**Hand-over note: conveyor drive, after the visit to a packing-line builder**

The customer builds chain conveyors and wants a foot-mounted coaxial helical gear reducer between his stock motor and the drive sprocket. He will take 5,000 a year.

**Drive**
- Motor: 1,400 rpm, up to 1.9 kW, 20 kg, IEC frame 90 with B5 flange (200 outside, 130 spigot, four holes on 165, shaft 24 × 50 with an 8 mm key).
- Output: 50 to 65 rpm and 250 Nm steady, in both directions, turning the same way as the motor.
- Motor axis within 10 mm of the output axis.
- Chain pull 4,500 N at the middle of the shaft end, plus 900 N along the shaft.
- Bearings to last 8,000 hours at 250 Nm.

**What it must fit (mm)**
- Steel sprockets: bore 25, length 50, 8 mm key, held by an M10 screw in the shaft end.
- Chain guard: bore 77, six M8 screws on a 95 circle, at top, bottom and 25° above and below level on each side.
- Machine bed: four M10 bolts, 142 across and 100 along the shafts, the front pair 24 behind the shaft shoulder. Output axis 85 to 110 above the bed.

**Room and mass**
- 330 from shaft tip to motor face, 110 to either side of the shaft line, 240 above the bed.
- 11.5 kg at most without motor and oil, since one fitter lifts it into place.

**Surroundings**
- Dusty packing halls. No oil may drip on the goods.
- Most units lie level. Some stand with the output shaft up, some with it down, and he wants one unit for all three.

**Price**
- Works cost of €220 or less, without motor and oil.

---

Sizes are in mm. Stations run rearward from the output shaft's shoulder, and heights are from the output axis.

## Design decisions

**1. The motor sets the load, not the conveyor.** 1,900 W at 1,400 rpm is 12.96 Nm. Through a ratio of 24.2 at about 96% efficiency that becomes 301 Nm, above the 250 asked. I design for 300 Nm. Chain pull grows with torque (4,500 × 300/250 = 5,400 N), so I take 5,550 N radial and 1,110 N axial.

**2. Two meshes.** The speed range needs a ratio of 21.5 to 28. One pair inside the 110 side limit could have a wheel of about 210 and a pinion of 8.7. Its axes would lie 109 apart, and the output would turn backwards. Three pairs also reverse it. Two pairs, 17:104 and 22:87, give 24.19 and 57.9 rpm in the motor's sense.

**3. Countershaft overhead, motor axis 5 higher.** The first gear reaches 98.5 from the output axis, and the joint rim around it 119.5. Beside the shaft that breaks the 110 side limit. Below, it would hit the bed. Above, the unit stands 215.5 high.

The centre distances are 50 and 55. Making both 55 would lift the first gear's tip to about 103, into the roof, whose inside is at 99.5 there. The price of 50 is a smaller strength margin in the first stage. The offset also helps at the bed: the 200 motor flange sits 5 higher, so an output height of 96 clears the bed by 1.

**4. Getting an 89.5 gear behind a bearing wall.** The output gear cannot pass a wall bored 52 for its rear bearing. A case split through the shafts would cut every bearing bore in two and need boring as an assembled pair. I load a one-piece case from the rear and close the gear room with a separate support, screwed and dowelled to posts. At the front, the two bearing bores would be only 0.5 apart in one plane, so one bearing sits at 21 to 46 and the other at 49 to 63.

**5. The motor shaft goes inside the input shaft.** A coupling needs two 50 shaft ends in a row behind the rear bearing at 242. With the same bearing spacing that is 392 from tip to motor face, against 330 allowed. A hollow shaft gives 298.

**6. Wide teeth instead of ground teeth.** We have no gear grinder, and sending gears out works against €220. The flanks stay as hobbed and hardened to 60 HRC. The roof limits the centre distance, so strength comes from width:

| | Module | Width | Tooth force | Per mm |
|---|---|---|---|---|
| First stage | 0.8 | 22 | 12.96 Nm / 7.02 = 1.85 kN | 84 N |
| Second stage | 1 | 50 | 300 Nm / 43.9 = 6.83 kN | 137 N |

The pressure angle is 25°. Pitting safety is estimated at only 1.02 and 1.07, and it relies on crowned and tapered pinion leads.

**7. Thrust that changes sides.** Helical thrust reverses with the torque. Input and output shafts each have one bearing located both ways and one that floats. The countershaft has 0.5 end play, and each of its roller bearings takes one direction. Its two helices have the same hand, so 0.93 kN and 0.48 kN partly cancel.

The front output bearing carries most. The chain gives 5,550 × 151.5/93 = 9.0 kN and the gear up to 3.2 kN, hence a spherical roller bearing of 30 × 62 × 25.

**8. A 25 shaft end for 300 Nm.** At the inner end of the keyseat, 122 Nm of bending and 300 Nm of torsion give about 210 MPa combined. Tempered 42CrMo4 yields at about 650. The key is the weak point: 24 kN over 37 × 3 is 216 MPa, against a usual 150.

**9. One unit, three positions.** Ports at the top and bottom of the cover serve a level unit. A third, by the nose, vents the case when the shaft points up and drains it when it points down. It is drilled through to the countershaft's front bearing pocket, so no air is trapped there. The front output bearing would then stand above the oil, so it is sealed and greased for life. Fill is 0.8 l level, 1.15 l shaft down, 1.42 l shaft up.

**10. Aluminium case parts.** Iron at equal walls adds 1.7 kg for each kilogram of aluminium. The housing's plain walls alone (about 480 × 131 × 4) are 0.7 kg, and there are four more castings, so iron breaks the mass limit. Die casting also forms the ribs, posts and cored holes that would otherwise cost machining, and 5,000 a year pays for the dies.

## Making

- **Housing, cover, motor flange, foot, support:** die-cast A380 with 0.5 stock on machined faces, then milled or turned. All but the support are painted. Housing, cover and support are drawn along the shafts, the foot upward. The housing needs slides for its underside and its side port, the cover for its two plug ports.
- **Gears, countershaft, pinion:** 16MnCr5 (gears forged), turned, hobbed, carburised 0.3 deep. Seats are ground.
- **Output shaft:** tempered 42CrMo4, turned, keyseats milled, seats ground.
- **Input shaft:** C45, turned, keyways slotted, seal track hardened and ground.
- **Spacer:** C45 ring. **Gasket:** stamped nitrile rubber sheet, 0.5 thick.
- **Bought:** six bearings, two lip seals, six circlips, four keys, six dowels, three plugs with sealing rings, screws and nuts.

## Assembly

1. Press the support and cover dowels into the housing.
2. Press both bearings onto the countershaft by their inner rings. Lay the output gear into mesh between them and push the set into the housing.
3. Fit front bearing, spacer and key to the output shaft. Press it through the gear from the front and fit its circlips.
4. Drop on the rear output bearing at 110 °C and fit its circlip.
5. Fit the first gear's key, then the support and its four button-head screws. The heads end at 140.3 and the first gear starts at 142; a 6 high cap head would foul it.
6. Warm the first gear to 150 °C, draw it on with an M6 bolt in the countershaft's end, and fit its circlip.
7. Lay on the gasket. Close the cover, with its seal fitted, using ten screws and nuts.
8. Turn the input shaft, with pinion and front bearing, into mesh. Fit the bore circlip, then the rear bearing at 80 °C.
9. Pack grease behind the output seal's place and press the seal in.
10. Add motor flange, foot dowels and foot. Fit the plain plugs, test for leaks, fill, and fit the breather.
11. Fit the output key.

## Check against the brief

- **Speed and sense:** met, 57.9 rpm against 50 to 65, same way as the motor.
- **250 Nm, both ways:** to be tested. Measure the pinion leads after hardening; a further 0.01 of error uses up the first stage's flank margin at 300 Nm. Tooth roots under reversing load are still to be calculated.
- **Motor offset:** met, 5 of 10.
- **Chain pull and axial load:** static shaft stress met, about 210 MPa against 650 at the higher design loads. Fatigue isn't shown: bending peaks at the front bearing (5,550 × 58.5 = 325 Nm), and the notches there and at the gear's keyseat must be worked out. The joints in the aluminium, which also carry the 20 kg motor, are to be calculated and tested.
- **8,000 hours:** to be tested. The front input bearing is the shortest-lived. At 250 Nm it carries 2.96 kN, and (28/2.96)³ × 10⁶ / 84,000 gives about 10,000 h. At full motor power it falls to about 5,700 h.
- **Motor, sprocket, guard and bed interfaces:** met in size: 130 recess, four holes on 165, 24 bore; 25 × 50 end, 8 key, M10; 76.97 spigot, six M8 on 95; bed holes 142 × 100, front pair at 24. The output key's strength is open.
- **Axis height:** met, 96 within 85 to 110.
- **Room:** met: 298 of 330 long, 100 of 110 to either side, 215.5 of 240 high.
- **Mass:** met by estimate, 9.2 to 10 kg of 11.5; weigh the first unit.
- **No drips, three positions:** to be tested.
- **Dust:** not shown. The output seal has no dust lip yet and needs one (form AS).
- **€220:** not costed; get quotes before release. Die castings, unground flanks and standard bearings serve it.

Trade-offs and open points:

- The output key sees 180 MPa at 250 Nm and 216 at 300, both above 150. This stays open: ask the buyer for a second keyway in his sprockets, so that the shaft end can take a second key. Either way, sprockets must be C45 or better and the load steady.
- The first gear clears the roof by 0.9 and the input shaft's nose by 1, or 0.75 with the end play taken up.
- Only 2.5 of metal lies between the motor flange's screw holes and its centring bore. The cover's sleeve in that bore takes the shear.
- There is no level plug; oil is filled by measure.
- The output seal runs on unhardened steel, though at only 0.12 m/s. Dust would wear it, so the track must be induction-hardened.
- The foot hides the two lowest cover screws and comes off before the case opens.
- The gears do not lock, so a hanging load needs a brake motor.

design.py (build123d, millimetres) builds the pieces and their assembly, and ends with product, the parts list, where each made piece names the folder of its shop programs. Its other words: bodies: what moves as one, the first standing still; joins: how the copies of a body hold; joints: a tree, each at 0 in the pose drawn; flexible: thin and springy; couples: gears, screws, belts and cables; order: each copy with the way it comes from, and how far; show: about six seconds of the product at work; stands: false if it is held, hung or bolted down; mounted: what a wall, door or bench holds; carries: the load of its use; yearly: how many are made in a year; spec: the ratings, loads, sizes and flows of such a product. Part 1 of 2:

FILE: design.py
"""Two-stage in-line helical gear reducer, foot mounted: ratio 24.2, 300 Nm, for an IEC 90 B5 motor."""

from math import acos, atan, atan2, cos, degrees, pi, radians, sin, tan

from build123d import *


# All pieces but the foot are drawn with z along the shafts, from the output shoulder toward the motor, and y up.
AXIS_HEIGHT = 96
INPUT_Y, COUNTER_Y = 5, 55  # input axis and countershaft above the output axis
WALL, DRAFT, CORE_DRAFT, EDGE_R, CORE_R = 4, 1, 2, 2, 1
STOCK = 0.5  # on the machined faces of castings
TIGHT, BORE_UNDER = 0.006, 0.005  # middles of the tolerances: a k5 seat, and the bore of a bearing
FLOAT = 0.5  # end room of a floating bearing, and end play of the countershaft
POINT = 140  # drill point
TAP_DRILL = {6: 5, 8: 6.8, 10: 8.5, 12: 10.5}

# Stations along the shafts
TIP_Z, SPIGOT_Z, LUG_Z, FRONT_Z, STEP_Z = -50, 8, 16, 26, 101
RIM_T, JOINT_Z = 9, 166
GASKET_T, GASKET_SQUEEZE = 0.5, 0.1
RIM_Z, COVER_Z = JOINT_Z - RIM_T, JOINT_Z + GASKET_T - GASKET_SQUEEZE
DISH_Z, HUB_Z, DISC_Z, MOTOR_Z = 202, 223, 236, 248

# Housing: right halves of its sections at the front wall
BOTTOM_Y = -62
SIDE = [(53, -29), (55, -25)]
FRONT_ROOF = [(55, 59.5), (39, 82)]
REAR_ROOF = [(55, 74.5), (37, 100.5)]
RIB_X, RIB_W, RIB_H, RIB_TIP_Z = 24.5, 4, 24, 43
RIM_Y = 19.5  # middle of the rim
RIM = [(46.5, -100), (74, -60), (74, 60), (46.5, 100)]
RIM_SCREWS = [(s * x, RIM_Y + y) for s in (1, -1) for x, y in [(27.5, 92), (66.5, 53), (66.5, 0), (66.5, -53), (27.5, -92)]]
RIM_HOLE_D, GASKET_HOLE_D, GASKET_DOWEL_D = 9, 8.5, 6.5
GASKET_WINDOW = [(51.5, -58.5), (53.5, -25), (53.5, 75), (36.5, 100)]
RIM_DOWELS = [(0, RIM_Y + 90), (0, RIM_Y - 90)]
SPIGOT_D, NOSE_D, LUG_R, LUG_ROOT_W, LUG_TIP_W = 76.97, 87, 56, 26, 21  # spigot 77 g7
NOSE_PCD, NOSE_ANGLES, NOSE_TAP = 95, [25, 90, 155, 205, 270, 335], (8, 15, 17, 10)  # thread, its depth, drilled depth, countersink
NOSE_BOSS_D, INNER_RIB_W, WEB_W, POCKET_WEB_W = 10.6, 3, 26, 30  # behind the lugs and beside the bearing hubs
LEDGE_Z, POST_D, LEDGE_D = 124, 11, 12  # posts that carry the support
FOOT_X, COLUMN_Y = 44.5, -35
POST_SCREWS = [(14, 91.5), (-14, 91.5), (-FOOT_X, COLUMN_Y), (FOOT_X, COLUMN_Y)]
POST_DOWELS = [(33, 90), (-20, -51)]  # on the roof and on the floor, so that the bearings lie between them
POST_TAP, POST_HOLE_D = (6, 13.5, 15.2), 6.6
RAIL_X, RAIL_Y, RAIL_Z = 37, -42, 133  # inner rails that take the foot screws
FOOT_SCREW_Z, FOOT_DOWEL_Z, FOOT_TAP = (36, 126), 115, (8, 14, 16.2)
COLUMN_POCKET, DOWEL_POCKET, FLOOR_POCKET, POCKET_END_Z = (11, 59), (10, 10), (6, 72, 2), 103  # cored from below
PAD_Z = 150  # end of the milled underside
PORT_X, PORT_Y, PORT_Z = 54.5, 49, 39  # in the far wall, by the nose: takes the breather with the shaft up, drains with it down
PORT_DEPTH = 38  # drilled on into the pocket of the countershaft, so that no air keeps the oil from its bearing
DOWEL_D, DOWEL_GRIP_D, DOWEL_DEPTH, RIM_DOWEL_DEPTH, RIM_DOWEL_L = 6, 5.98, 8, 5, 12  # the housing is reamed under size to keep its dowels
DOWEL_SLOT_W, DOWEL_SLOT_L = 6.02, 7  # 6 F8, for the second dowel of cover, support and foot

# Cover and motor flange
DISH = [(39.5, -83.5), (58, -56.5), (58, 56.5), (39.5, 83.5)]
HUB_D, HUB_BEAD_D, HUB_BOSS_D = 110, 17, 14  # a bead runs along each screw
HUB_PCD, HUB_TAP = 96, (8, 15, 18)  # the flange is screwed on from the motor side
RIM_POCKET_W, RIM_BOSS_D, RIM_LAND_W = 10, 15, 5  # cored in the joint face
COVER_RIB_X, COVER_RIB_H = 20, 12  # inside the dish
PLUG_Z, PLUG_SEAT, PLUG_SPOT_D, PLUG_M, PLUG_L = 190, 82.5, 19, 12, 12  # M12 x 1.5
DRAIN_SLOT_W = 5  # opens the lower boss down to the floor
FLANGE_D, MOTOR_PCD, MOTOR_HOLE_D, RECESS_D, RECESS_H = 200, 165, 11, 130.03, 5  # IEC 60072 frame 90 B5 (FF165), recess 130 G7
CONE_D, FLANGE_RIB_R, HEAD_FLATS, HEAD_SINK, NOTCH_W, NOTCH_H = (113, 136), 90, 16.8, 4, 12, 4
FLANGE_FLOOR, FLANGE_BORE, SLEEVE_D = 7, 82, 81.96  # the flange is centred on the sleeve of the rear input bearing

# Foot, drawn as it stands: x along the shafts, z up
FOOT_ENDS, FOOT_RAIL_Y, FOOT_RAIL_H, FOOT_CORNER = (8, 157), (44, 91.5), 19, 7.5
FOOT_RELIEF, FOOT_RELIEF_H = (52, 113), 4
BED_X, BED_Y, BED_HOLE_D = (24, 124), 71, 11
BRIDGE_END, BRIDGE_H, BRIDGE_LEAN, STRIP_T = 145, AXIS_HEIGHT + BOTTOM_Y, 7, 8
FOOT_BRIDGE_GAP, SOCKET_ROOM_D = 2.5, 33
BRIDGE_CORE, BOLT_RIB_W = (0.8, 27.5, 4), 7  # inset, front and corner radius, thicker where a pull on the shaft lifts the foot
FOOT_WINDOW, WINDOW_PITCH, DECK_RECESS = (36, 40, 5), 46, 3
BED_HOLES = [(x, y) for x in BED_X for y in (BED_Y, -BED_Y)]

# Bearings (bore, outside, width, front face) and seals
OUT_FRONT = (30, 62, 25, 21)  # BS2-2206-2RS, locates its shaft; greased for life, since it is above the oil with the shaft up
OUT_REAR = (25, 52, 15, 119)  # NJ205, floating
COUNTER_FRONT = (20, 47, 14, 49)  # NJ204, takes the forward thrust
COUNTER_REAR = (20, 47, 14, 118)  # NJ204, takes the rearward thrust
IN_FRONT = (30, 72, 19, 178)  # 6306-2RS, locates its shaft
IN_REAR = (45, 75, 16, 226)  # 6009-2RS, floating
BALL_BEARINGS = [IN_FRONT, IN_REAR]
OUT_SEAL = (38, 65, 8, SPIGOT_Z)
IN_SEAL = (28, 52, 7, 167.5)  # its track is smaller than the bearing that passes over it
SEAL_STOP_D, SEAL_LEAD, SHAFT_LEAD = 47, (1.4, 1.2), 3  # DIN 3760 lead-ins: a bore widens by so much over such a length; a shaft narrows by so much
SUPPORT_FRONT_Z, SUPPORT_WEB_Z, SUPPORT_Z = 117, (125, 131), 137  # the wall that carries both rear bearings
SUPPORT = [(50.2, -41), (50.2, -29), (39, 20), (39, 96), (-20, 97.6), (-39, 60), (-39, 20), (-50.2, -29), (-50.2, -41), (-33, -41), (-27, -57), (-15, -57), (8, -41)]
CLIPS = {19: (18, 1.3, 1.2), 25: (23.9, 1.3, 1.2), 30: (28.6, 1.6, 1.5),  # DIN 471: groove diameter and width, thickness
         62: (65, 2.15, 2), 72: (75, 2.65, 2.5)}  # DIN 472

# Gears (module, teeth, shift, helix, from, to)
M1, PINION_TEETH, WHEEL_TEETH, SHIFT1 = 0.8, 17, 104, 0.3
M2, COUNTER_TEETH, GEAR_TEETH, SHIFT2 = 1, 22, 87, 0.15  # the pinion's root is as thick as its journals, so the hob runs out without a neck
PRESSURE, BACKLASH = 25, 0.06
# The pinions bend and twist under load, so each flank is hobbed back: by the crown at both ends of the mesh,
# and by the taper from its front end to its rear end, where the torque comes in; drawn straight
PINION_CROWN, PINION_TAPER = 0.003, 0.018
COUNTER_CROWN, COUNTER_TAPER = 0.02, 0.01
HELIX1 = degrees(acos(M1 * (PINION_TEETH + WHEEL_TEETH) / 2 / (COUNTER_Y - INPUT_Y)))
HELIX2 = degrees(acos(M2 * (COUNTER_TEETH + GEAR_TEETH) / 2 / COUNTER_Y))
PINION = (M1, PINION_TEETH, SHIFT1, -HELIX1, 141, 165)
WHEEL = (M1, WHEEL_TEETH, -SHIFT1, HELIX1, 142, 164)
COUNTER = (M2, COUNTER_TEETH, SHIFT2, HELIX2, COUNTER_FRONT[3] + COUNTER_FRONT[2], COUNTER_REAR[3])  # from bearing to bearing
GEAR = (M2, GEAR_TEETH, -SHIFT2, -HELIX2, 65, 115)
# Hubs (seat, outside, front face, lead): the lead of the bore slides over the seat, and the rest is ground to grip it
GEAR_HUB = (OUT_FRONT[0], 46, 54, 13)  # the key's flanks are 6 in before the fit bites
WHEEL_HUB = (19, 32, COUNTER[5] + COUNTER_REAR[2], 1)
HUB_UNDER, HUB_CHAMFER, LEAD_PLAY = 0.01, 2, 0.4
GEAR_DISH, WHEEL_DISH, FORGE_DRAFT = (50, 76, 12), (38, 74, 6), 10  # forged into both faces (diameters, depth)
PULLER_M, PULLER_PCD = 8, 63  # two tapped holes, plugged in the furnace, draw the output gear off its shaft

# Shafts, and their DIN 6885 keys (width, height, length, start, seat depth)
END_D, END_TAP, END_SINK_D = 25, (10, 22, 27), 12.5  # M10 centre hole after DIN 332
DRAW_TAP, DRAW_SINK_D = (6, 16, 20), 8  # the countershaft's rear centre hole, plugged in the furnace, takes the bolt that draws its gear on
OUT_END_Z, COUNTER_END_Z, LEAD_UNDER = 138, 168, 0.1
MOTOR_BORE, MOTOR_BORE_Z, INPUT_END_Z, MOTOR_KEYWAY = 24.05, 197, 244, (8, 15.3)  # 24 E8, for the IEC frame 90 shaft of 24 x 50
TRACK_Z, INPUT_STEP_D, INPUT_COLLAR_D = 174, 41, 50
SHANK_D, SHANK_TIGHT, SHANK_LEAD_Z, SHANK_Z, SOCKET_Z = 12, 0.025, 183, 188, 193  # the pinion is pressed into the input shaft once its key is found
RELIEF_R, RELIEF_H, CHIP_ROOM_W, CENTRE_D = 1, 0.3, 5, 5
END_KEY = (8, 7, 45, TIP_Z + 2, 4)
GEAR_KEY = (8, 7, 50, 62, 4)
WHEEL_KEY = (6, 6, 28, 133.5, 3.5)
PINION_KEY = (4, 4, 16, 171, 2.5)

UP = (Align.CENTER, Align.CENTER, Align.MIN)
CUT = Mode.SUBTRACT


def rear(bearing):
    return bearing[3] + bearing[2]


def polar(d, angles, y=0):
    return [(d / 2 * cos(radians(a)), y + d / 2 * sin(radians(a))) for a in angles]


COUNTER_SEAT_Z, INPUT_SEAT_Z, SLEEVE_Z = COUNTER_FRONT[3] - FLOAT / 2, IN_REAR[3] - FLOAT, rear(IN_REAR)
SUPPORT_SEATS = [(OUT_REAR[1], 0, rear(OUT_REAR) + FLOAT), (COUNTER_REAR[1], COUNTER_Y, rear(COUNTER_REAR) + FLOAT / 2)]  # bore, height, floor
NOSE_HOLES = polar(NOSE_PCD, NOSE_ANGLES)
HUB_ANGLES, MOTOR_ANGLES = range(0, 360, 60), range(45, 360, 90)
HUB_HOLES = polar(HUB_PCD, HUB_ANGLES, INPUT_Y)
PULLER_HOLES = polar(PULLER_PCD, (90, 270))
PLUGS = [Pos(0, RIM_Y + side * PLUG_SEAT, PLUG_Z) * Rot(-90 * side, 0, 0) for side in (1, -1)]
PORT = Pos(PORT_X, PORT_Y, PORT_Z) * Rot(0, 90, 0)
FOOT_SCREWS = [(x, z) for x in (FOOT_X, -FOOT_X) for z in FOOT_SCREW_Z]
FOOT_DOWELS = [(x, FOOT_DOWEL_Z) for x in (FOOT_X, -FOOT_X)]


def outline(half, y=0, inset=0, radius=0):
    """A symmetric section from its right half."""
    with BuildSketch() as section:
        Polygon(*[(a, b + y) for a, b in half], *[(-a, b + y) for a, b in half[::-1]], align=None)
        if inset:
            offset(amount=-inset, kind=Kind.INTERSECTION)
        if radius:
            fillet(section.vertices(), radius)
    return section.sketch


def drafted(sketch, z0, z1, angle=DRAFT, radius=0):
    """The sketch drawn from z0 to z1, narrowing by the angle, with its far end rounded."""
    with BuildPart() as prism:
        extrude(sketch.moved(Pos(0, 0, z0)), z1 - z0, dir=(0, 0, 1))
        sides = prism.faces() - prism.faces().filter_by(Axis.Z)
        draft(sides, Plane((0, 0, z0), z_dir=(0, 0, z1 - z0)), angle)
        if radius:
            fillet(face_at(prism, z1).edges(), radius)
    return prism.part


def face_at(builder, z):
    return builder.faces().filter_by(Axis.Z).filter_by_position(Axis.Z, z - 0.1, z + 0.1).sort_by(SortBy.AREA)[-1]


def spun(profile, x=0, y=0):
    """A body of revolution through (diameter, z) points."""
    with BuildPart() as body:
        with BuildSketch(Plane.XZ):
            Polygon(*[(d / 2, z) for d, z in profile], align=None)
        revolve(axis=Axis.Z)
    return body.part.moved(Pos(x, y))


def solid(profile, x=0, y=0):
    """The same, closed along the axis."""
    return spun([(0, profile[0][1]), *profile, (0, profile[-1][1])], x, y)


def pin(d, z0, z1, x=0, y=0, angle=0):
    """A cylinder, or a cone that narrows from z0 to z1."""
    return solid([(d, z0), (d - 2 * abs(z1 - z0) * tan(radians(angle)), z1)], x, y)


def tip(d):
    return d / 2 / tan(radians(POINT / 2))


def tapped(m, thread, depth, sink=0):
    """A blind tapped hole from z = 0 upward, with its countersink and drill point."""
    core, sink = TAP_DRILL[m], sink or m + 1
    return spun([(0, 0), (sink, 0), (m, (sink - m) / 2), (m, thread), (core, thread), (core, depth), (0, depth + tip(core))])


def reamed(depth):
    """A blind dowel hole from z = 0 upward."""
    return spun([(0, 0), (DOWEL_GRIP_D, 0), (DOWEL_GRIP_D, depth + 0.5), (DOWEL_D - 0.2, depth + 0.5), (DOWEL_D - 0.2, depth + 1), (0, depth + 1 + tip(DOWEL_D - 0.2))])


def dowel_seats(pair, z0, z1):
    """A reamed hole locates the piece. A short slot that points at it stops the piece turning, whatever the dowels' distance."""
    (x0, y0), (x1, y1) = pair
    with BuildPart() as seats:
        with BuildSketch(Plane.XY.offset(z0)):
            with Locations(pair[0]):
                Circle(DOWEL_D / 2)
            with Locations(pair[1]):
                SlotOverall(DOWEL_SLOT_L, DOWEL_SLOT_W, rotation=degrees(atan2(y1 - y0, x1 - x0)))
        extrude(amount=z1 - z0)
    return seats.part


def at(points, z, way=1):
    """Places on the plane z whose own z runs toward the motor (1) or away from it (-1)."""
    return [Pos(x, y, z) * Rot(90 - 90 * way, 0, 0) for x, y in points]


def from_below(points):
    return [Pos(x, BOTTOM_Y, z) * Rot(-90, 0, 0) for x, z in points]


def groove(d, z, way=1):
    """The circlip groove (diameter, from, to) beside the face z."""
    return (CLIPS[d][0], *sorted((z, z + way * CLIPS[d][1])))


def housing_body(inset=0):
    """The drafted box with its stepped roof: the outside, or with an inset the room in it."""
    (x0, y0), (x1, y1), front = *FRONT_ROOF, FRONT_Z + inset
    floor = BOTTOM_Y - STOCK + 0.6 * inset  # starts thicker, since only its inside has draft
    lift = inset / 4  # the roofs are thinner, to clear the countershaft's bearing and gear
    with BuildSketch() as above:  # what the low front roof takes off the box
        with Locations((0, y0 - 10)):
            Rectangle(4 * x0, y1, align=(Align.CENTER, Align.MIN))
        add(outline([(2 * x0 - x1, 0), (2 * x0 - x1, 2 * y0 - y1), (x1, y1 + lift)], inset=inset), mode=CUT)
    with BuildPart() as body:
        add(drafted(outline([(SIDE[0][0], floor), *SIDE, REAR_ROOF[0], (REAR_ROOF[1][0], REAR_ROOF[1][1] + lift)], inset=inset), front, JOINT_Z + 1 if inset else RIM_Z + 1, -DRAFT))
        add(drafted(above.sketch, front, STEP_Z + inset), mode=CUT)
        split(bisect_by=Plane.XZ.offset(-BOTTOM_Y + STOCK), keep=Keep.BOTTOM)
    return body.part


def lead(d, depth):
    """The cored lead of a hole that is drilled to d, from z = 0 upward."""
    return pin(d - 0.3, -STOCK, depth, angle=1.5)


def slot(a, b, width):
    with BuildSketch() as bar:
        SlotCenterPoint(((a[0] + b[0]) / 2, (a[1] + b[1]) / 2), b, width)
    return bar.sketch


def rounded(width, height, radius=3):
    with BuildSketch() as patch:
        RectangleRounded(width, height, radius)
    return patch.sketch


def housing_room():
    """What the core of the housing forms"""
    inside, seat_z, hub_z, pocket_z = FRONT_Z + WALL, COUNTER_SEAT_Z + STOCK, COUNTER_FRONT[3], rear(COUNTER_FRONT)
    with BuildSketch() as corner:
        RectangleRounded(30, 40, 4, align=(Align.MIN, Align.MAX))
    with BuildPart() as pocket:  # carries the front bearing of the countershaft
        add(pin(COUNTER_FRONT[1] + 7, pocket_z, LUG_Z, 0, COUNTER_Y, -DRAFT))
        add(drafted(slot((0, COUNTER_Y), (0, FRONT_ROOF[1][1] - WALL / 2), POCKET_WEB_W), pocket_z, LUG_Z, -DRAFT))
        add(pin(COUNTER_FRONT[1] - 0.6, pocket_z, seat_z, 0, COUNTER_Y, 1.5), mode=CUT)
        add(pin(COUNTER_FRONT[1] - 4.6, seat_z, LUG_Z, 0, COUNTER_Y + 0.4, 1.5), mode=CUT)
    with BuildPart() as room:
        add(housing_body(WALL))
        fillet(room.edges() - room.edges().group_by(Axis.Z)[-1], 1.5)
        add(pin(NOSE_D - 6, inside, LUG_Z + WALL, angle=3))
        add([pin(OUT_FRONT[1] + 8, hub_z, LUG_Z, angle=-1.5), pocket.part], mode=CUT)
        for (x, y), root in zip(NOSE_HOLES, polar(OUT_FRONT[1], NOSE_ANGLES)):
            add(pin(NOSE_BOSS_D, LUG_Z + NOSE_TAP[2] + 3.5, inside - 0.5, x, y, -8), mode=CUT)
            add(drafted(slot(root, (x, y), INNER_RIB_W), inside + 5, LUG_Z, -CORE_DRAFT), mode=CUT)
        for x, y in POST_SCREWS[:2] + POST_DOWELS[:1]:
            add(drafted(slot((x, y), (x * 1.15, y + 9), POST_D), LEDGE_Z + STOCK, STEP_Z + 1, -DRAFT), mode=CUT)
        add(drafted(slot(POST_DOWELS[1], (POST_DOWELS[1][0], BOTTOM_Y), POST_D), LEDGE_Z + STOCK, FRONT_Z, -0.6), mode=CUT)
        for x, y, z in [(RAIL_X + 0.5, COLUMN_Y + POST_D / 2, LEDGE_Z + STOCK), (RAIL_X, RAIL_Y, RAIL_Z)]:
            column = drafted(corner.sketch.moved(Pos(x, y)), z, FRONT_Z, -0.6)
            add([column, mirror(column, Plane.YZ, mode=Mode.PRIVATE)], mode=CUT)
        with Locations((PORT_X, PORT_Y)):
            add(drafted(rounded(2 * PLUG_L, PLUG_SPOT_D), PORT_Z + PLUG_SPOT_D / 2, FRONT_Z, -CORE_DRAFT), mode=CUT)
        add(pin(OUT_FRONT[1] - 8, rear(OUT_FRONT) - STOCK, hub_z + 1, angle=-CORE_DRAFT))
        for places, d in [(POST_SCREWS, TAP_DRILL[6]), (POST_DOWELS, DOWEL_D - 0.2)]:
            with Locations(at(places, LEDGE_Z, -1)):
                add(lead(d, LEDGE_Z - STEP_Z - WALL - 1))
    return room.part


def underside_cores():
    """Pockets in the two columns and the floor post, and leads for the foot screws and dowels"""
    high, low = COLUMN_Y - BOTTOM_Y, RAIL_Y - BOTTOM_Y + 1
    cores = [(drafted(rounded(*COLUMN_POCKET), -STOCK, high, CORE_DRAFT, CORE_R), POCKET_END_Z - COLUMN_POCKET[1] / 2),
             (drafted(rounded(*DOWEL_POCKET), -STOCK, low, CORE_DRAFT, CORE_R), POCKET_END_Z), (lead(DOWEL_D - 0.2, low), FOOT_DOWEL_Z),
             (lead(TAP_DRILL[8], high), FOOT_SCREW_Z[0]), (lead(TAP_DRILL[8], FOOT_TAP[2]), FOOT_SCREW_Z[1])]
    x, y = POST_DOWELS[1]
    under_post = from_below([(x, POCKET_END_Z - FLOOR_POCKET[1] / 2)])[0] * drafted(rounded(*FLOOR_POCKET), -STOCK, y - BOTTOM_Y + 1, CORE_DRAFT, CORE_R)
    return [under_post, *[place * core for core, z in cores for place in from_below([(FOOT_X, z), (-FOOT_X, z)])]]

def housing_casting():
    seat = OUT_FRONT[1] - 2 * STOCK
    with BuildSketch() as lugs:
        Circle(NOSE_D / 2)
        for angle in NOSE_ANGLES:
            add(outline([(LUG_ROOT_W / 2, NOSE_D / 2 - 3), (LUG_TIP_W / 2, LUG_R)]).rotate(Axis.Z, angle - 90))
        fillet(lugs.vertices(), 1.5)
    with BuildPart() as housing:
        add(housing_body())
        keep_sharp = housing.faces().sort_by(Axis.Y)[0].edges() + housing.faces().sort_by(Axis.Z)[-1].edges()
        fillet(housing.edges() - keep_sharp, EDGE_R)
        add(drafted(outline(RIM, RIM_Y, radius=EDGE_R), JOINT_Z + STOCK, RIM_Z, 1.5))
        fillet(face_at(housing, RIM_Z).outer_wire().edges(), 0.8)
        fillet(face_at(housing, RIM_Z).inner_wires()[0].edges().sort_by(Axis.Y)[1:], EDGE_R)
        add(drafted(lugs.sketch, LUG_Z - STOCK, FRONT_Z + EDGE_R + 1, -1.5))
        add(pin(SPIGOT_D + 2 * STOCK, SPIGOT_Z - STOCK, LUG_Z, angle=-CORE_DRAFT))
        for x in (-RIB_X, 0, RIB_X):
            for z, crest, width in [(RIB_TIP_Z, FRONT_ROOF[1][1], RIB_W - 0.6), (STEP_Z + 1, REAR_ROOF[1][1] + 0.3, RIB_W + 0.6)]:
                with BuildSketch(Plane.XY.offset(z)):
                    with Locations((x, crest - RIB_H / 2)):
                        SlotOverall(RIB_H, width, rotation=90)
            loft()
        add(housing_room(), mode=CUT)
        add(pin(OUT_SEAL[1] - 2 * STOCK, SPIGOT_Z - STOCK, rear(OUT_SEAL), angle=CORE_DRAFT), mode=CUT)
        add(pin(seat, rear(OUT_SEAL), rear(OUT_FRONT) - STOCK, angle=1.5), mode=CUT)
        add(underside_cores() + plug_cores([PORT]), mode=CUT)
        with Locations(at(NOSE_HOLES, LUG_Z)):
            add(lead(TAP_DRILL[8], NOSE_TAP[2]), mode=CUT)
    return housing.part


def make_housing():
    with BuildPart() as housing:
        add(housing_casting())
        split(bisect_by=Plane.XY.offset(JOINT_Z), keep=Keep.BOTTOM)
        add(spun([(0, 0), (130, 0), (130, LUG_Z), (SPIGOT_D, LUG_Z), (SPIGOT_D, SPIGOT_Z + 0.5), (SPIGOT_D - 1, SPIGOT_Z), (0, SPIGOT_Z)]), mode=CUT)
        add(solid([(OUT_SEAL[1] + SEAL_LEAD[0], SPIGOT_Z), (OUT_SEAL[1], SPIGOT_Z + SEAL_LEAD[1]), (OUT_SEAL[1], rear(OUT_SEAL)),
                   (OUT_FRONT[1], rear(OUT_SEAL)), (OUT_FRONT[1], rear(OUT_FRONT))]), mode=CUT)
        add(pin(*groove(OUT_FRONT[1], OUT_FRONT[3], -1)), mode=CUT)
        add(pin(COUNTER_FRONT[1], COUNTER_SEAT_Z, rear(COUNTER_FRONT), 0, COUNTER_Y), mode=CUT)
        with Locations((0, BOTTOM_Y, PAD_Z)):
            Box(130, 5, 130, align=(Align.CENTER, Align.MAX, Align.MAX), mode=CUT)
        for places, hole in [(at(NOSE_HOLES, LUG_Z), tapped(*NOSE_TAP)),
                             (at(RIM_SCREWS, RIM_Z), pin(RIM_HOLE_D, 0, RIM_T)),
                             (at(RIM_DOWELS, JOINT_Z, -1), reamed(RIM_DOWEL_DEPTH)),
                             (at(POST_SCREWS + POST_DOWELS, LEDGE_Z), pin(LEDGE_D, 0, 1)),
                             (at(POST_SCREWS, LEDGE_Z, -1), tapped(*POST_TAP)),
                             (at(POST_DOWELS, LEDGE_Z, -1), reamed(DOWEL_DEPTH)),
                             (from_below(FOOT_SCREWS), tapped(*FOOT_TAP)),
                             (from_below(FOOT_DOWELS), reamed(DOWEL_DEPTH)),
                             (PORT, plug_seat() + pin(TAP_DRILL[PLUG_M], -PORT_DEPTH, 0))]:
            with Locations(places):
                add(hole, mode=CUT)
    return housing.part


def plug_cores(places):
    return [place * pin(TAP_DRILL[PLUG_M] - 0.2, 3, 2 - PLUG_L, angle=CORE_DRAFT) for place in places]


def plug_seat():
    return solid([(PLUG_M, -PLUG_L - 1), (PLUG_M, 0), (PLUG_SPOT_D, 0), (PLUG_SPOT_D, 3)])


def rim_step():
    """Takes the metal out of the cover's lower corners, which face the oil room"""
    return drafted(outline(GASKET_WINDOW, radius=EDGE_R), COVER_Z - STOCK, COVER_Z + RIM_T - WALL, 4, CORE_R)


def rim_cores():
    """Pockets in the joint face of the cover, outside the land that seals, and leads for its screws and dowels"""
    with BuildSketch() as pockets:
        add(outline(RIM, RIM_Y, WALL))
        add([outline(RIM, RIM_Y, WALL + RIM_POCKET_W), outline(GASKET_WINDOW, inset=-RIM_LAND_W)], mode=CUT)
        with Locations(RIM_SCREWS + RIM_DOWELS):
            Circle(RIM_BOSS_D / 2, mode=CUT)
        offset(amount=-1.6)
        offset(amount=1.6)
    leads = [place * lead(d, RIM_T) for places, d in [(RIM_SCREWS, RIM_HOLE_D), (RIM_DOWELS, DOWEL_D - 0.2)] for place in at(places, COVER_Z)]
    return leads + [drafted(face, COVER_Z - STOCK, COVER_Z + RIM_T - WALL, 4, CORE_R) for face in pockets.faces()]


def cover_casting():
    floor, face, boss_z, land_z = DISH_Z - WALL, COVER_Z - STOCK, PLUG_Z - 10, rear(IN_FRONT) + 5
    with BuildSketch() as hub_pocket:  # between each two screws
        Circle(HUB_D / 2 - WALL)
        Circle(SLEEVE_D / 2 + 0.8, mode=CUT)
        Polygon((0, 0), *polar(2 * HUB_D, HUB_ANGLES[:2]), align=None, mode=Mode.INTERSECT)
        with Locations(polar(HUB_PCD, HUB_ANGLES[:2])):
            Circle(HUB_BOSS_D / 2, mode=CUT)
        fillet(hub_pocket.vertices(), 1.8)
    with BuildPart() as bosses:
        with Locations([(0, RIM_Y + side * PLUG_SEAT) for side in (1, -1)]):
            add(drafted(rounded(PLUG_SPOT_D, 2 * PLUG_L), boss_z, DISH_Z, -CORE_DRAFT))
        with Locations((0, RIM_Y - PLUG_SEAT)):
            add(drafted(rounded(DRAIN_SLOT_W, 3 * PLUG_L, CORE_R), boss_z, PLUG_Z - 3, CORE_DRAFT), mode=CUT)
    with BuildPart() as room:
        add([drafted(outline(DISH, RIM_Y, WALL, 3), face, floor, 1.5, 1.5), rim_step()])
        add(solid([(IN_SEAL[1] + 9, face), (IN_SEAL[1] + 9.6, IN_FRONT[3] - WALL), (IN_FRONT[1] + 9, IN_FRONT[3] - WALL), (IN_FRONT[1] + 11, floor)], 0, INPUT_Y), mode=CUT)
        add(bosses.part, mode=CUT)
        with Locations((COVER_RIB_X, RIM_Y), (-COVER_RIB_X, RIM_Y)):
            add(drafted(slot((0, -PLUG_SEAT), (0, PLUG_SEAT), INNER_RIB_W), floor - COVER_RIB_H, DISH_Z, -CORE_DRAFT), mode=CUT)
    with BuildPart() as cover:
        add(drafted(outline(DISH, RIM_Y, radius=EDGE_R + 1), COVER_Z + RIM_T - 1, DISH_Z, radius=1.5))
        add(drafted(outline(RIM, RIM_Y, radius=EDGE_R), face, COVER_Z + RIM_T, 1.5))
        fillet(face_at(cover, COVER_Z + RIM_T).edges(), 0.8)
        with Locations((0, INPUT_Y)):
            add([pin(HUB_D, HUB_Z + STOCK, DISH_Z, angle=-DRAFT), pin(SLEEVE_D + STOCK, SLEEVE_Z + STOCK, HUB_Z, angle=-DRAFT)])
            with PolarLocations(0, len(HUB_ANGLES)):
                add(pin(HUB_BEAD_D, HUB_Z + STOCK, DISH_Z, HUB_PCD / 2, angle=-DRAFT))
                add(drafted(hub_pocket.sketch, HUB_Z + STOCK, DISH_Z, CORE_DRAFT, CORE_R), mode=CUT)
        add(room.part, mode=CUT)
        for d, z0, z1 in [(IN_REAR[1] - 0.6, SLEEVE_Z + STOCK, land_z), (IN_FRONT[1] - 0.6, land_z, IN_FRONT[3] + STOCK),
                          (IN_SEAL[1] - 0.6, IN_FRONT[3] + STOCK, IN_SEAL[3] + STOCK), (SEAL_STOP_D, IN_SEAL[3] + STOCK, face)]:
            add(pin(d, z0, z1, 0, INPUT_Y, DRAFT), mode=CUT)
        with Locations(at(HUB_HOLES, HUB_Z, -1)):
            add(lead(TAP_DRILL[8], HUB_Z - DISH_Z + 1), mode=CUT)
        add(plug_cores(PLUGS) + rim_cores(), mode=CUT)
    return cover.part


def make_cover():
    with BuildPart() as cover:
        add(cover_casting())
        split(bisect_by=Plane.XY.offset(COVER_Z), keep=Keep.TOP)
        add(spun([(0, SLEEVE_Z + 1), (HUB_D + 10, SLEEVE_Z + 1), (HUB_D + 10, HUB_Z), (SLEEVE_D, HUB_Z), (SLEEVE_D, SLEEVE_Z - 0.5), (SLEEVE_D - 1, SLEEVE_Z), (0, SLEEVE_Z)], 0, INPUT_Y), mode=CUT)
        add(solid([(IN_SEAL[1], IN_SEAL[3]), (IN_SEAL[1], IN_FRONT[3] - SEAL_LEAD[1]), (IN_SEAL[1] + SEAL_LEAD[0], IN_FRONT[3]), (IN_FRONT[1], IN_FRONT[3]), (IN_FRONT[1], INPUT_SEAT_Z),
                   (IN_REAR[1], INPUT_SEAT_Z), (IN_REAR[1], SLEEVE_Z - 0.5), (IN_REAR[1] + 1, SLEEVE_Z)], 0, INPUT_Y), mode=CUT)
        add(pin(*groove(IN_FRONT[1], rear(IN_FRONT)), 0, INPUT_Y), mode=CUT)
        add(dowel_seats(RIM_DOWELS, COVER_Z, COVER_Z + RIM_T), mode=CUT)
        for places, hole in [(at(RIM_SCREWS, COVER_Z), pin(RIM_HOLE_D, 0, RIM_T)),
                             (at(HUB_HOLES, HUB_Z, -1), tapped(*HUB_TAP)),
                             (PLUGS, plug_seat())]:
            with Locations(places):
                add(hole, mode=CUT)
    return cover.part


def make_gasket():
    with BuildPart() as gasket:
        with BuildSketch():
            add(outline(RIM, RIM_Y, radius=EDGE_R))
            add(outline(GASKET_WINDOW, radius=EDGE_R), mode=CUT)
            with Locations(RIM_SCREWS):
                Circle(GASKET_HOLE_D / 2, mode=CUT)
            with Locations(RIM_DOWELS):
                Circle(GASKET_DOWEL_D / 2, mode=CUT)
        extrude(amount=GASKET_T)
    return gasket.part


def notches():
    """A lever in one of these prises the motor off."""
    with BuildSketch() as notch:
        Rectangle(FLANGE_D + 10, NOTCH_W)
    return drafted(notch.sketch, MOTOR_Z + STOCK, MOTOR_Z - NOTCH_H, 4) - pin(RECESS_D + 20, DISC_Z, MOTOR_Z + STOCK)


def flange_casting():
    face, floor = MOTOR_Z + STOCK, HUB_Z + FLANGE_FLOOR
    with BuildSketch() as pocket:  # one of eight in the motor side
        Circle(FLANGE_D / 2 - WALL)
        Circle(RECESS_D / 2 + WALL, mode=CUT)
        Polygon((0, 0), *polar(2 * FLANGE_D, (0, MOTOR_ANGLES[0])), align=None, mode=Mode.INTERSECT)
        Rectangle(FLANGE_D, WALL, mode=CUT)
        Rectangle(FLANGE_D, WALL, rotation=MOTOR_ANGLES[0], mode=CUT)
        with Locations(polar(MOTOR_PCD, MOTOR_ANGLES)):
            Circle(MOTOR_HOLE_D, mode=CUT)
        offset(amount=-EDGE_R)
        offset(amount=EDGE_R)
    with BuildSketch() as head:  # keeps the bolt from turning
        RegularPolygon(HEAD_FLATS / 2, 6, major_radius=False)
    with BuildPart() as rib:
        with BuildSketch(Plane.XZ):
            Polygon((CONE_D[0] / 2, HUB_Z + 0.5), (FLANGE_RIB_R, DISC_Z), (FLANGE_RIB_R, DISC_Z + 1), (CONE_D[1] / 2 - 3, DISC_Z + 1), align=None)
        extrude(amount=RIB_W / 2, both=True)
        draft(rib.faces().filter_by(Axis.Y), Plane((0, 0, DISC_Z), z_dir=(0, 0, -1)), CORE_DRAFT)
    with BuildPart() as flange:
        add(spun([(FLANGE_BORE - 1.4, HUB_Z - STOCK), (CONE_D[0] - 1, HUB_Z - STOCK), (CONE_D[1], DISC_Z),
                  (FLANGE_D - 0.6, DISC_Z), (FLANGE_D, face), (RECESS_D - 0.8, face), (RECESS_D - 1.4, MOTOR_Z - RECESS_H),
                  (CONE_D[0] - 2, floor), (FLANGE_BORE - 0.6, floor)]))
        fillet(flange.edges().filter_by(GeomType.CIRCLE).filter_by_position(Axis.Z, DISC_Z - 0.1, DISC_Z + 0.1), 1.5)
        with PolarLocations(0, len(HUB_ANGLES)):
            add(rib.part)
        core = drafted(pocket.sketch, face, DISC_Z + WALL + 0.5, 4, CORE_R)
        with PolarLocations(0, 4):
            add([core, mirror(core, Plane.XZ, mode=Mode.PRIVATE)], mode=CUT)
        with PolarLocations(MOTOR_PCD / 2, 4, MOTOR_ANGLES[0]):
            add([drafted(head.sketch, DISC_Z, DISC_Z + HEAD_SINK, 3), pin(MOTOR_HOLE_D - 0.4, face, DISC_Z + HEAD_SINK, angle=3)], mode=CUT)
        add(notches(), mode=CUT)
    return flange.part


def make_flange():
    with BuildPart() as flange:
        add(flange_casting())
        split(bisect_by=Plane.XY.offset(MOTOR_Z), keep=Keep.BOTTOM)
        add(pin(RECESS_D, MOTOR_Z - RECESS_H, MOTOR_Z), mode=CUT)
        split(bisect_by=Plane.XY.offset(HUB_Z), keep=Keep.TOP)
        add(solid([(FLANGE_BORE + 1, HUB_Z), (FLANGE_BORE, HUB_Z + 0.5), (FLANGE_BORE, HUB_Z + FLANGE_FLOOR)]), mode=CUT)
        with Locations(polar(MOTOR_PCD, MOTOR_ANGLES)):
            add(pin(MOTOR_HOLE_D, DISC_Z, MOTOR_Z), mode=CUT)
        with Locations(polar(HUB_PCD, HUB_ANGLES)):
            add(pin(RIM_HOLE_D, HUB_Z, HUB_Z + FLANGE_FLOOR), mode=CUT)
    return flange.part


def foot_deck(inset=0, front=FRONT_Z, radius=EDGE_R):
    """The top of the bridge, which follows the underside of the housing."""
    half, widen = SIDE[0][0], (BRIDGE_END - FRONT_Z) * tan(radians(DRAFT))
    return outline([(half, front), (half + widen, BRIDGE_END)], 0, inset, radius).rotate(Axis.Z, -90)


def rail_plan():
    (x0, x1), (inner, outer), c = FOOT_ENDS, FOOT_RAIL_Y, FOOT_CORNER
    with BuildSketch() as plan:
        Polygon((x0, inner), (x1, inner), (x1, outer - c), (x1 - c, outer), (x0 + c, outer), (x0, outer - c), align=None)
        fillet(plan.vertices(), 2.5)
    return plan.sketch


def foot_hollows():
    """What is cored out of the foot from below"""
    x0, (inner, outer) = FOOT_ENDS[0], FOOT_RAIL_Y
    with BuildSketch() as channels:
        add(rail_plan())
        offset(amount=-WALL, kind=Kind.INTERSECTION)
        split(bisect_by=Plane.XZ.offset(-inner - FOOT_CORNER), keep=Keep.BOTTOM)
        add(foot_deck(-2.4), mode=CUT)
        with Locations([(x, BED_Y) for x in BED_X]):
            Circle(BED_HOLE_D / 2 + WALL, mode=CUT)
            Rectangle(BOLT_RIB_W, 50, mode=CUT)
        with Locations((x0, BED_Y)):
            Rectangle(2 * (BED_X[0] - x0), 2 * WALL, mode=CUT)
        with Locations((sum(BED_X) / 2, BED_Y)):
            Rectangle(WALL, 50, mode=CUT)
        fillet(channels.vertices(), 1.2)
    with BuildPart() as hollows:
        for face in channels.faces():
            add(drafted(face, -STOCK, FOOT_RAIL_H - WALL, CORE_DRAFT, CORE_R / 2))
        with Locations([(x, BED_Y) for x in BED_X]):
            add(lead(BED_HOLE_D, FOOT_RAIL_H))
        mirror(about=Plane.XZ)
        add(drafted(foot_deck(*BRIDGE_CORE), -STOCK, BRIDGE_H - STRIP_T, CORE_DRAFT))
        with BuildSketch(Plane.XZ):
            with Locations((sum(FOOT_RELIEF) / 2, -STOCK)):
                Trapezoid(FOOT_RELIEF[1] - FOOT_RELIEF[0], FOOT_RELIEF_H + STOCK, 80, align=(Align.CENTER, Align.MIN))
        extrude(amount=outer + 5, both=True)
    return hollows.part


def foot_casting():
    x1, inner, c, top = FOOT_ENDS[1], FOOT_RAIL_Y[0], FOOT_CORNER, BRIDGE_H + STOCK
    with BuildPart() as rails:
        add(drafted(rail_plan(), -STOCK, FOOT_RAIL_H, 1.5))
        with BuildSketch(Plane.YZ):
            Polygon((inner, FOOT_RAIL_H / 2), (inner + c, FOOT_RAIL_H), (inner, FOOT_RAIL_H), align=None)
        extrude(amount=x1, mode=CUT)
        fillet(rails.faces().sort_by(Axis.Z)[-1].edges(), 1)
        mirror(about=Plane.XZ)
    with BuildPart() as foot:
        add([drafted(foot_deck(), BRIDGE_H, FOOT_BRIDGE_GAP, -BRIDGE_LEAN), drafted(foot_deck(), BRIDGE_H, top, BRIDGE_LEAN)])
        with Locations((BED_X[1], BED_Y), (BED_X[1], -BED_Y)):
            add(pin(SOCKET_ROOM_D, top, FOOT_RAIL_H, angle=CORE_DRAFT), mode=CUT)
        add(rails.part)
        add(foot_hollows(), mode=CUT)
        with Locations(((FRONT_Z + BRIDGE_END) / 2, 0)):
            add(drafted(rounded(BRIDGE_END - FRONT_Z - 3 * WALL, 2 * RAIL_X - WALL), top, BRIDGE_H - DECK_RECESS, 10, CORE_R), mode=CUT)
            with GridLocations(WINDOW_PITCH, 0, 2, 1):
                add(drafted(rounded(*FOOT_WINDOW), top, BRIDGE_H - STRIP_T, 5), mode=CUT)
    return foot.part


def make_foot():
    with BuildPart() as foot:
        add(foot_casting())
        split(bisect_by=Plane.XY, keep=Keep.TOP)
        split(bisect_by=Plane.XY.offset(BRIDGE_H), keep=Keep.BOTTOM)
        for d, places in [(BED_HOLE_D, BED_HOLES), (RIM_HOLE_D, [p[::-1] for p in FOOT_SCREWS])]:
            with Locations(places):
                Cylinder(d / 2, BRIDGE_H, align=UP, mode=CUT)
        add(dowel_seats([p[::-1] for p in FOOT_DOWELS], 0, BRIDGE_H), mode=CUT)
    return foot.part


def support_casting():
    """The web lies in the plane of the bearings and close on the posts, so that their load doesn't bend it"""
    (web_front, web), front = SUPPORT_WEB_Z, SUPPORT_FRONT_Z - STOCK
    with BuildSketch() as plate:
        Polygon(*SUPPORT, align=None)
        fillet(plate.vertices(), 6)
    with BuildPart() as support:
        add(drafted(plate.sketch, web, web_front, CORE_DRAFT))
        for end in (front, SUPPORT_Z):
            add(drafted(slot((0, 0), (0, COUNTER_Y), WEB_W), end, web, -1.5))
            add([pin(d + 9, end, web, 0, y, -1.5) for d, y, _ in SUPPORT_SEATS])
        for x, y in POST_SCREWS + POST_DOWELS:
            add([pin(POST_D - 0.4, end, web, x, y, -DRAFT) for end in (LEDGE_Z - STOCK, SUPPORT_Z)])
            add(drafted(slot((0, COUNTER_Y * (y > 0)), (x, y), RIB_W), SUPPORT_Z - 0.5, web, -3))
        with Locations(at(POST_SCREWS + POST_DOWELS, LEDGE_Z)):
            add(lead(DOWEL_D - 0.2, SUPPORT_Z - LEDGE_Z), mode=CUT)
        for d, y, floor in SUPPORT_SEATS:
            add([pin(d - 0.6, front, floor - STOCK, 0, y, 1.5), pin(d - 6, floor - STOCK, SUPPORT_Z, 0, y, 4)], mode=CUT)
    return support.part

def make_support():
    with BuildPart() as support:
        add(support_casting())
        split(bisect_by=Plane.XY.offset(SUPPORT_FRONT_Z), keep=Keep.TOP)
        for d, y, floor in SUPPORT_SEATS:
            add(solid([(d + 1, SUPPORT_FRONT_Z), (d, SUPPORT_FRONT_Z + 0.5), (d, floor)], 0, y), mode=CUT)
        with Locations(POST_SCREWS + POST_DOWELS):
            add(pin(LEDGE_D, LEDGE_Z - 1, LEDGE_Z), mode=CUT)
        with Locations(POST_SCREWS):
            add(pin(POST_HOLE_D, LEDGE_Z, SUPPORT_Z), mode=CUT)
        add(dowel_seats(POST_DOWELS, LEDGE_Z, SUPPORT_Z), mode=CUT)
    return support.part


def radii(gear):
    """Root, pitch and tip radius."""
    module, teeth, shift, helix = gear[:4]
    pitch = module * teeth / 2 / cos(radians(helix))
    return pitch - module * (1.25 - shift), pitch, pitch + module * (1 + shift)


def twist(gear, z):
    """How far a tooth has turned at z."""
    return degrees((z - gear[4]) * tan(radians(gear[3])) / radii(gear)[1])


def toothed(gear):
    """Helical involute teeth. They are left as hobbed, since the shop has no gear grinder"""
    module, teeth, shift, helix, z0, z1 = gear
    root, pitch, top = radii(gear)
    angle = atan(tan(radians(PRESSURE)) / cos(radians(helix)))
    base = pitch * cos(angle)

    def flank(r, side):
        roll = acos(min(base / r, 1))
        half = (pi / 2 + 2 * shift * tan(radians(PRESSURE)) - BACKLASH / module) / teeth + tan(angle) - angle - tan(roll) + roll
        root_fillet = 0.06 * module / r * (r == root)
        return Vector(r, 0).rotate(Axis.Z, side * degrees(half + root_fillet))

    steps = [root + (top - root) * k / 6 for k in range(7)]
    with BuildLine() as tooth:
        Spline([flank(r, -1) for r in steps])
        ThreePointArc(flank(top, -1), (top, 0), flank(top, 1))
        Spline([flank(r, 1) for r in steps[::-1]])
        ThreePointArc(flank(root, 1), Vector(root, 0).rotate(Axis.Z, 180 / teeth), flank(root, -1).rotate(Axis.Z, 360 / teeth))
    section = Face(Wire([edge.rotate(Axis.Z, k * 360 / teeth) for k in range(teeth) for edge in tooth.edges()]))
    return Solid.extrude_linear_with_rotation(section.moved(Pos(0, 0, z0)), (0, 0, z0), (0, 0, z1 - z0), twist(gear, z1))


def keyway(width, reach, z0, z1):
    return Pos(0, 0, z0) * Box(reach, width, z1 - z0, align=(Align.MIN, Align.CENTER, Align.MIN), mode=Mode.PRIVATE)


def hub_keyway(key, bore):
    """Width and reach of the keyway over a key."""
    return key[0], bore / 2 + key[1] - key[4] + 0.3


def key_place(key, d):
    return Plane((d / 2 - key[4], 0, key[3] + key[2] / 2), x_dir=(0, 0, 1), z_dir=(1, 0, 0)).location


def make_key(key):
    with BuildPart() as bar:
        with BuildSketch():
            SlotOverall(key[2], key[0])
        extrude(amount=key[1])
    return bar.part


def shaft(profile, reliefs, grooves, keys):
    """A turned shaft with its reliefs (diameter, middle), circlip grooves (diameter, from, to) and keyseats."""
    with BuildPart() as body:
        add(solid(profile))
        with BuildSketch(Plane.XZ):
            for d, z in reliefs:
                with Locations((d / 2 + 2 * RELIEF_R, z)):
                    SlotOverall(4 * RELIEF_R, 2 * RELIEF_R)
        revolve(axis=Axis.Z, mode=CUT)
        for d, z0, z1 in grooves:
            add(spun([(d, z0), (d + 8, z0), (d + 8, z1), (d, z1)]), mode=CUT)
        for key, d in keys:
            add(key_place(key, d) * make_key(key), mode=CUT)
    return body.part


def relief(d, z, way):
    """A round run-out for the grinding wheel beside the shoulder z."""
    return d - 2 * RELIEF_H, z + way * RELIEF_R


def centre_hole():
    return spun([(0, 0), (CENTRE_D, 0), (0, CENTRE_D / 2 / tan(radians(30)))])


def output_profile(stock=0):
    end, collar, seat, journal, lead = END_D + stock, OUT_SEAL[0] + stock, OUT_FRONT[0] + TIGHT + stock, OUT_REAR[0] + TIGHT + stock, OUT_FRONT[0] - LEAD_UNDER
    return [(END_D - 2, TIP_Z), (end, TIP_Z + 1), (end, -RELIEF_R), (END_D + 2 * RELIEF_R, 0), (OUT_SEAL[0] - SHAFT_LEAD, 0), (collar, 3),
            (collar, OUT_FRONT[3]), (OUT_FRONT[0] + 2 * RELIEF_R, OUT_FRONT[3]), (seat, OUT_FRONT[3] + RELIEF_R), (seat, GEAR[5] + 0.5), (lead, GEAR[5] + 1.5),
            (lead, OUT_REAR[3]), (journal, OUT_REAR[3]), (journal, OUT_END_Z - 0.7), (OUT_REAR[0] - 1, OUT_END_Z)]


OUTPUT_RELIEFS = [relief(END_D, 0, -1), relief(OUT_FRONT[0], OUT_FRONT[3], 1), relief(OUT_REAR[0], OUT_REAR[3], 1)]
OUTPUT_GROOVES = [groove(OUT_FRONT[0], GEAR[5]), groove(OUT_REAR[0], rear(OUT_REAR))]


def make_output_shaft():
    with BuildPart() as output:
        add(shaft(output_profile(), OUTPUT_RELIEFS, OUTPUT_GROOVES, [(END_KEY, END_D), (GEAR_KEY, GEAR_HUB[0])]))
        add(Pos(0, 0, TIP_Z) * tapped(*END_TAP), mode=CUT)
        add(pin(END_SINK_D, TIP_Z, TIP_Z + 3, angle=30), mode=CUT)
        add(at([(0, 0)], OUT_END_Z, -1)[0] * centre_hole(), mode=CUT)
    return output.part


def counter_profile(stock=0):
    front, back, seat = (d + TIGHT + stock for d in (COUNTER_FRONT[0], COUNTER_REAR[0], WHEEL_HUB[0]))
    tips = 2 * radii(COUNTER)[2]
    return [(COUNTER_FRONT[0] - 1, COUNTER_FRONT[3]), (front, COUNTER_FRONT[3] + 1), (front, COUNTER[4]), (tips, COUNTER[4]),
            (tips, COUNTER[5]), (back, COUNTER[5]), (back, WHEEL_HUB[2] - 1), (seat, WHEEL_HUB[2]), (seat, COUNTER_END_Z - 0.7), (WHEEL_HUB[0] - 1, COUNTER_END_Z)]


COUNTER_RELIEFS = [relief(COUNTER_FRONT[0], COUNTER[4], -1), relief(COUNTER_REAR[0], COUNTER[5], 1)]
COUNTER_GROOVE = groove(WHEEL_HUB[0], WHEEL[5])


def make_countershaft():
    with BuildPart() as counter:
        add(shaft(counter_profile(), COUNTER_RELIEFS, [COUNTER_GROOVE], [(WHEEL_KEY, WHEEL_HUB[0])]))
        add(pin(30, COUNTER[4], COUNTER[5]), mode=CUT)
        add(toothed(COUNTER))
        add(Pos(0, 0, COUNTER_FRONT[3]) * centre_hole(), mode=CUT)
        with Locations(at([(0, 0)], COUNTER_END_Z, -1)):
            add([tapped(*DRAW_TAP), pin(DRAW_SINK_D, 0, 2, angle=30)], mode=CUT)
    return counter.part


def pinion_profile(stock=0):
    tips, shank, lead = 2 * radii(PINION)[2], SHANK_D + SHANK_TIGHT + stock, SHANK_D - LEAD_UNDER
    return [(tips, PINION[4]), (tips, PINION[5]), (shank, PINION[5]), (shank, SHANK_LEAD_Z - 1), (lead, SHANK_LEAD_Z), (lead, SHANK_Z - 0.5), (SHANK_D - 1, SHANK_Z)]


PINION_RELIEF = relief(SHANK_D, PINION[5], 1)


def make_pinion():
    with BuildPart() as pinion:
        add(shaft(pinion_profile()[2:], [PINION_RELIEF], [], [(PINION_KEY, SHANK_D)]))
        add(toothed(PINION))
    return pinion.part


def input_profile(stock=0):
    track, front, back = IN_SEAL[0] + stock, IN_FRONT[0] + TIGHT + stock, IN_REAR[0] + TIGHT + stock
    return [(IN_SEAL[0] - SHAFT_LEAD, PINION[5]), (track, PINION[5] + 3), (track, TRACK_Z - 0.5), (front, TRACK_Z + 0.5), (front, rear(IN_FRONT)), (INPUT_STEP_D, rear(IN_FRONT)),
            (INPUT_STEP_D, IN_REAR[3] - 8), (INPUT_COLLAR_D, IN_REAR[3] - 3), (INPUT_COLLAR_D, IN_REAR[3]), (back, IN_REAR[3]), (back, INPUT_END_Z - 1), (IN_REAR[0] - 2, INPUT_END_Z)]


INPUT_RELIEFS = [relief(IN_FRONT[0], rear(IN_FRONT), -1), relief(IN_REAR[0], IN_REAR[3], 1)]
INPUT_GROOVE = groove(IN_FRONT[0], IN_FRONT[3], -1)
SOCKET_ROOM = (16.5, SOCKET_Z - 1 - CHIP_ROOM_W, SOCKET_Z - 1)  # chip room behind the blind keyways
MOTOR_ROOM = (32, MOTOR_BORE_Z + 4, MOTOR_BORE_Z + 4 + CHIP_ROOM_W)


def make_input_shaft():
    with BuildPart() as hollow:
        add(shaft(input_profile(), INPUT_RELIEFS, [INPUT_GROOVE], []))
        add(solid([(SHANK_D + 1, PINION[5]), (SHANK_D, PINION[5] + 0.5), (SHANK_D, SOCKET_Z)]), mode=CUT)
        add(solid([(MOTOR_BORE, MOTOR_BORE_Z), (MOTOR_BORE, INPUT_END_Z - 1), (MOTOR_BORE + 2, INPUT_END_Z)]), mode=CUT)
        add([pin(*SOCKET_ROOM), pin(*MOTOR_ROOM)], mode=CUT)
        add([keyway(*hub_keyway(PINION_KEY, SHANK_D), PINION[5], SOCKET_ROOM[1]), keyway(*MOTOR_KEYWAY, MOTOR_ROOM[2], INPUT_END_Z)], mode=CUT)
    return hollow.part


def dishes(gear, dish):
    """The ring-shaped hollows in the two faces of a forged gear."""
    inner, outer, depth = dish
    lean = 2 * tan(radians(FORGE_DRAFT))
    with BuildPart() as hollows:
        with BuildSketch(Plane.XZ) as section:
            for face, way in [(gear[4], 1), (gear[5], -1)]:
                edge = [(inner - 5 * lean, -5), (inner + depth * lean, depth), (outer - depth * lean, depth), (outer + 5 * lean, -5)]
                Polygon(*[(d / 2, face + way * z) for d, z in edge[::-way]], align=None)
            fillet(section.vertices().filter_by_position(Axis.Y, gear[4], gear[5]), 3)
        revolve(axis=Axis.Z)
    return hollows.part


def hub_profile(gear, hub):
    return [(hub[1] - 2 * HUB_CHAMFER, hub[2]), (hub[1], hub[2] + HUB_CHAMFER), (hub[1], gear[4])]


def bore_profile(gear, hub, stock=0):
    seat, _, z, lead = hub
    bore, mouth = seat - HUB_UNDER - stock, seat + LEAD_PLAY
    return [(mouth + 1, z), (mouth, z + 0.5), (mouth, z + lead), (bore, z + lead + 1), (bore, gear[5] - 0.5), (seat + 1, gear[5])]


def gear_wheel(gear, dish, hub, key):
    with BuildPart() as wheel:
        add([toothed(gear), solid(hub_profile(gear, hub))])
        add(dishes(gear, dish), mode=CUT)
        add(solid(bore_profile(gear, hub)), mode=CUT)
        add(keyway(*hub_keyway(key, hub[0]), hub[2], gear[5]), mode=CUT)
    return wheel.part


def make_first_gear():
    return gear_wheel(WHEEL, WHEEL_DISH, WHEEL_HUB, WHEEL_KEY)


def make_output_gear():
    with BuildPart() as gear:
        add(gear_wheel(GEAR, GEAR_DISH, GEAR_HUB, GEAR_KEY))
        with Locations(PULLER_HOLES):
            add(pin(PULLER_M, GEAR[4], GEAR[5]), mode=CUT)
    return gear.part


def ring(bore, outside, z0, z1, edge=0.3):
    with BuildPart() as tube:
        with BuildSketch(Plane.XZ) as section:
            with Locations((bore / 2, z0)):
                Rectangle((outside - bore) / 2, z1 - z0, align=Align.MIN)
            chamfer(section.vertices(), edge)
        revolve(axis=Axis.Z)
    return tube.part


OUTPUT_SPACER = (OUT_FRONT[0] + 0.2, 38, GEAR_HUB[2] - rear(OUT_FRONT))  # bore, outside, length


def make_output_spacer():
    return ring(*OUTPUT_SPACER[:2], 0, OUTPUT_SPACER[2])


# Bought parts
def balls(bearing, play=0):
    """They lock the rings of a deep-groove bearing to each other, and are drawn as a bead of the outer one"""
    bore, outside, width, _ = bearing
    return Pos(0, 0, width / 2) * Torus((bore + outside) / 4, 0.15 * (outside - bore) + play)


def inner_ring(bearing):
    plain = ring(bearing[0] - BORE_UNDER, bearing[0] + 0.32 * (bearing[1] - bearing[0]), 0, bearing[2], 0.7)
    return plain - balls(bearing, 0.3) if bearing in BALL_BEARINGS else plain


def outer_ring(bearing):
    plain = ring(bearing[0] + 0.32 * (bearing[1] - bearing[0]) + 0.6, bearing[1], 0, bearing[2])
    return plain + balls(bearing) if bearing in BALL_BEARINGS else plain


def make_seal(seal):
    """A lip seal with its closed face at z = 0."""
    d, outside, width = seal[:3]
    return spun([(outside, 0.5), (outside, width), (outside - 3, width), (outside - 3, 1.5), (d + 6, 1.5), (d + 5, width - 2), (d + 2, width - 2),
                 (d - 0.4, width - 3.5), (d + 3, 1.5), (d + 3, 0), (outside - 1, 0)])
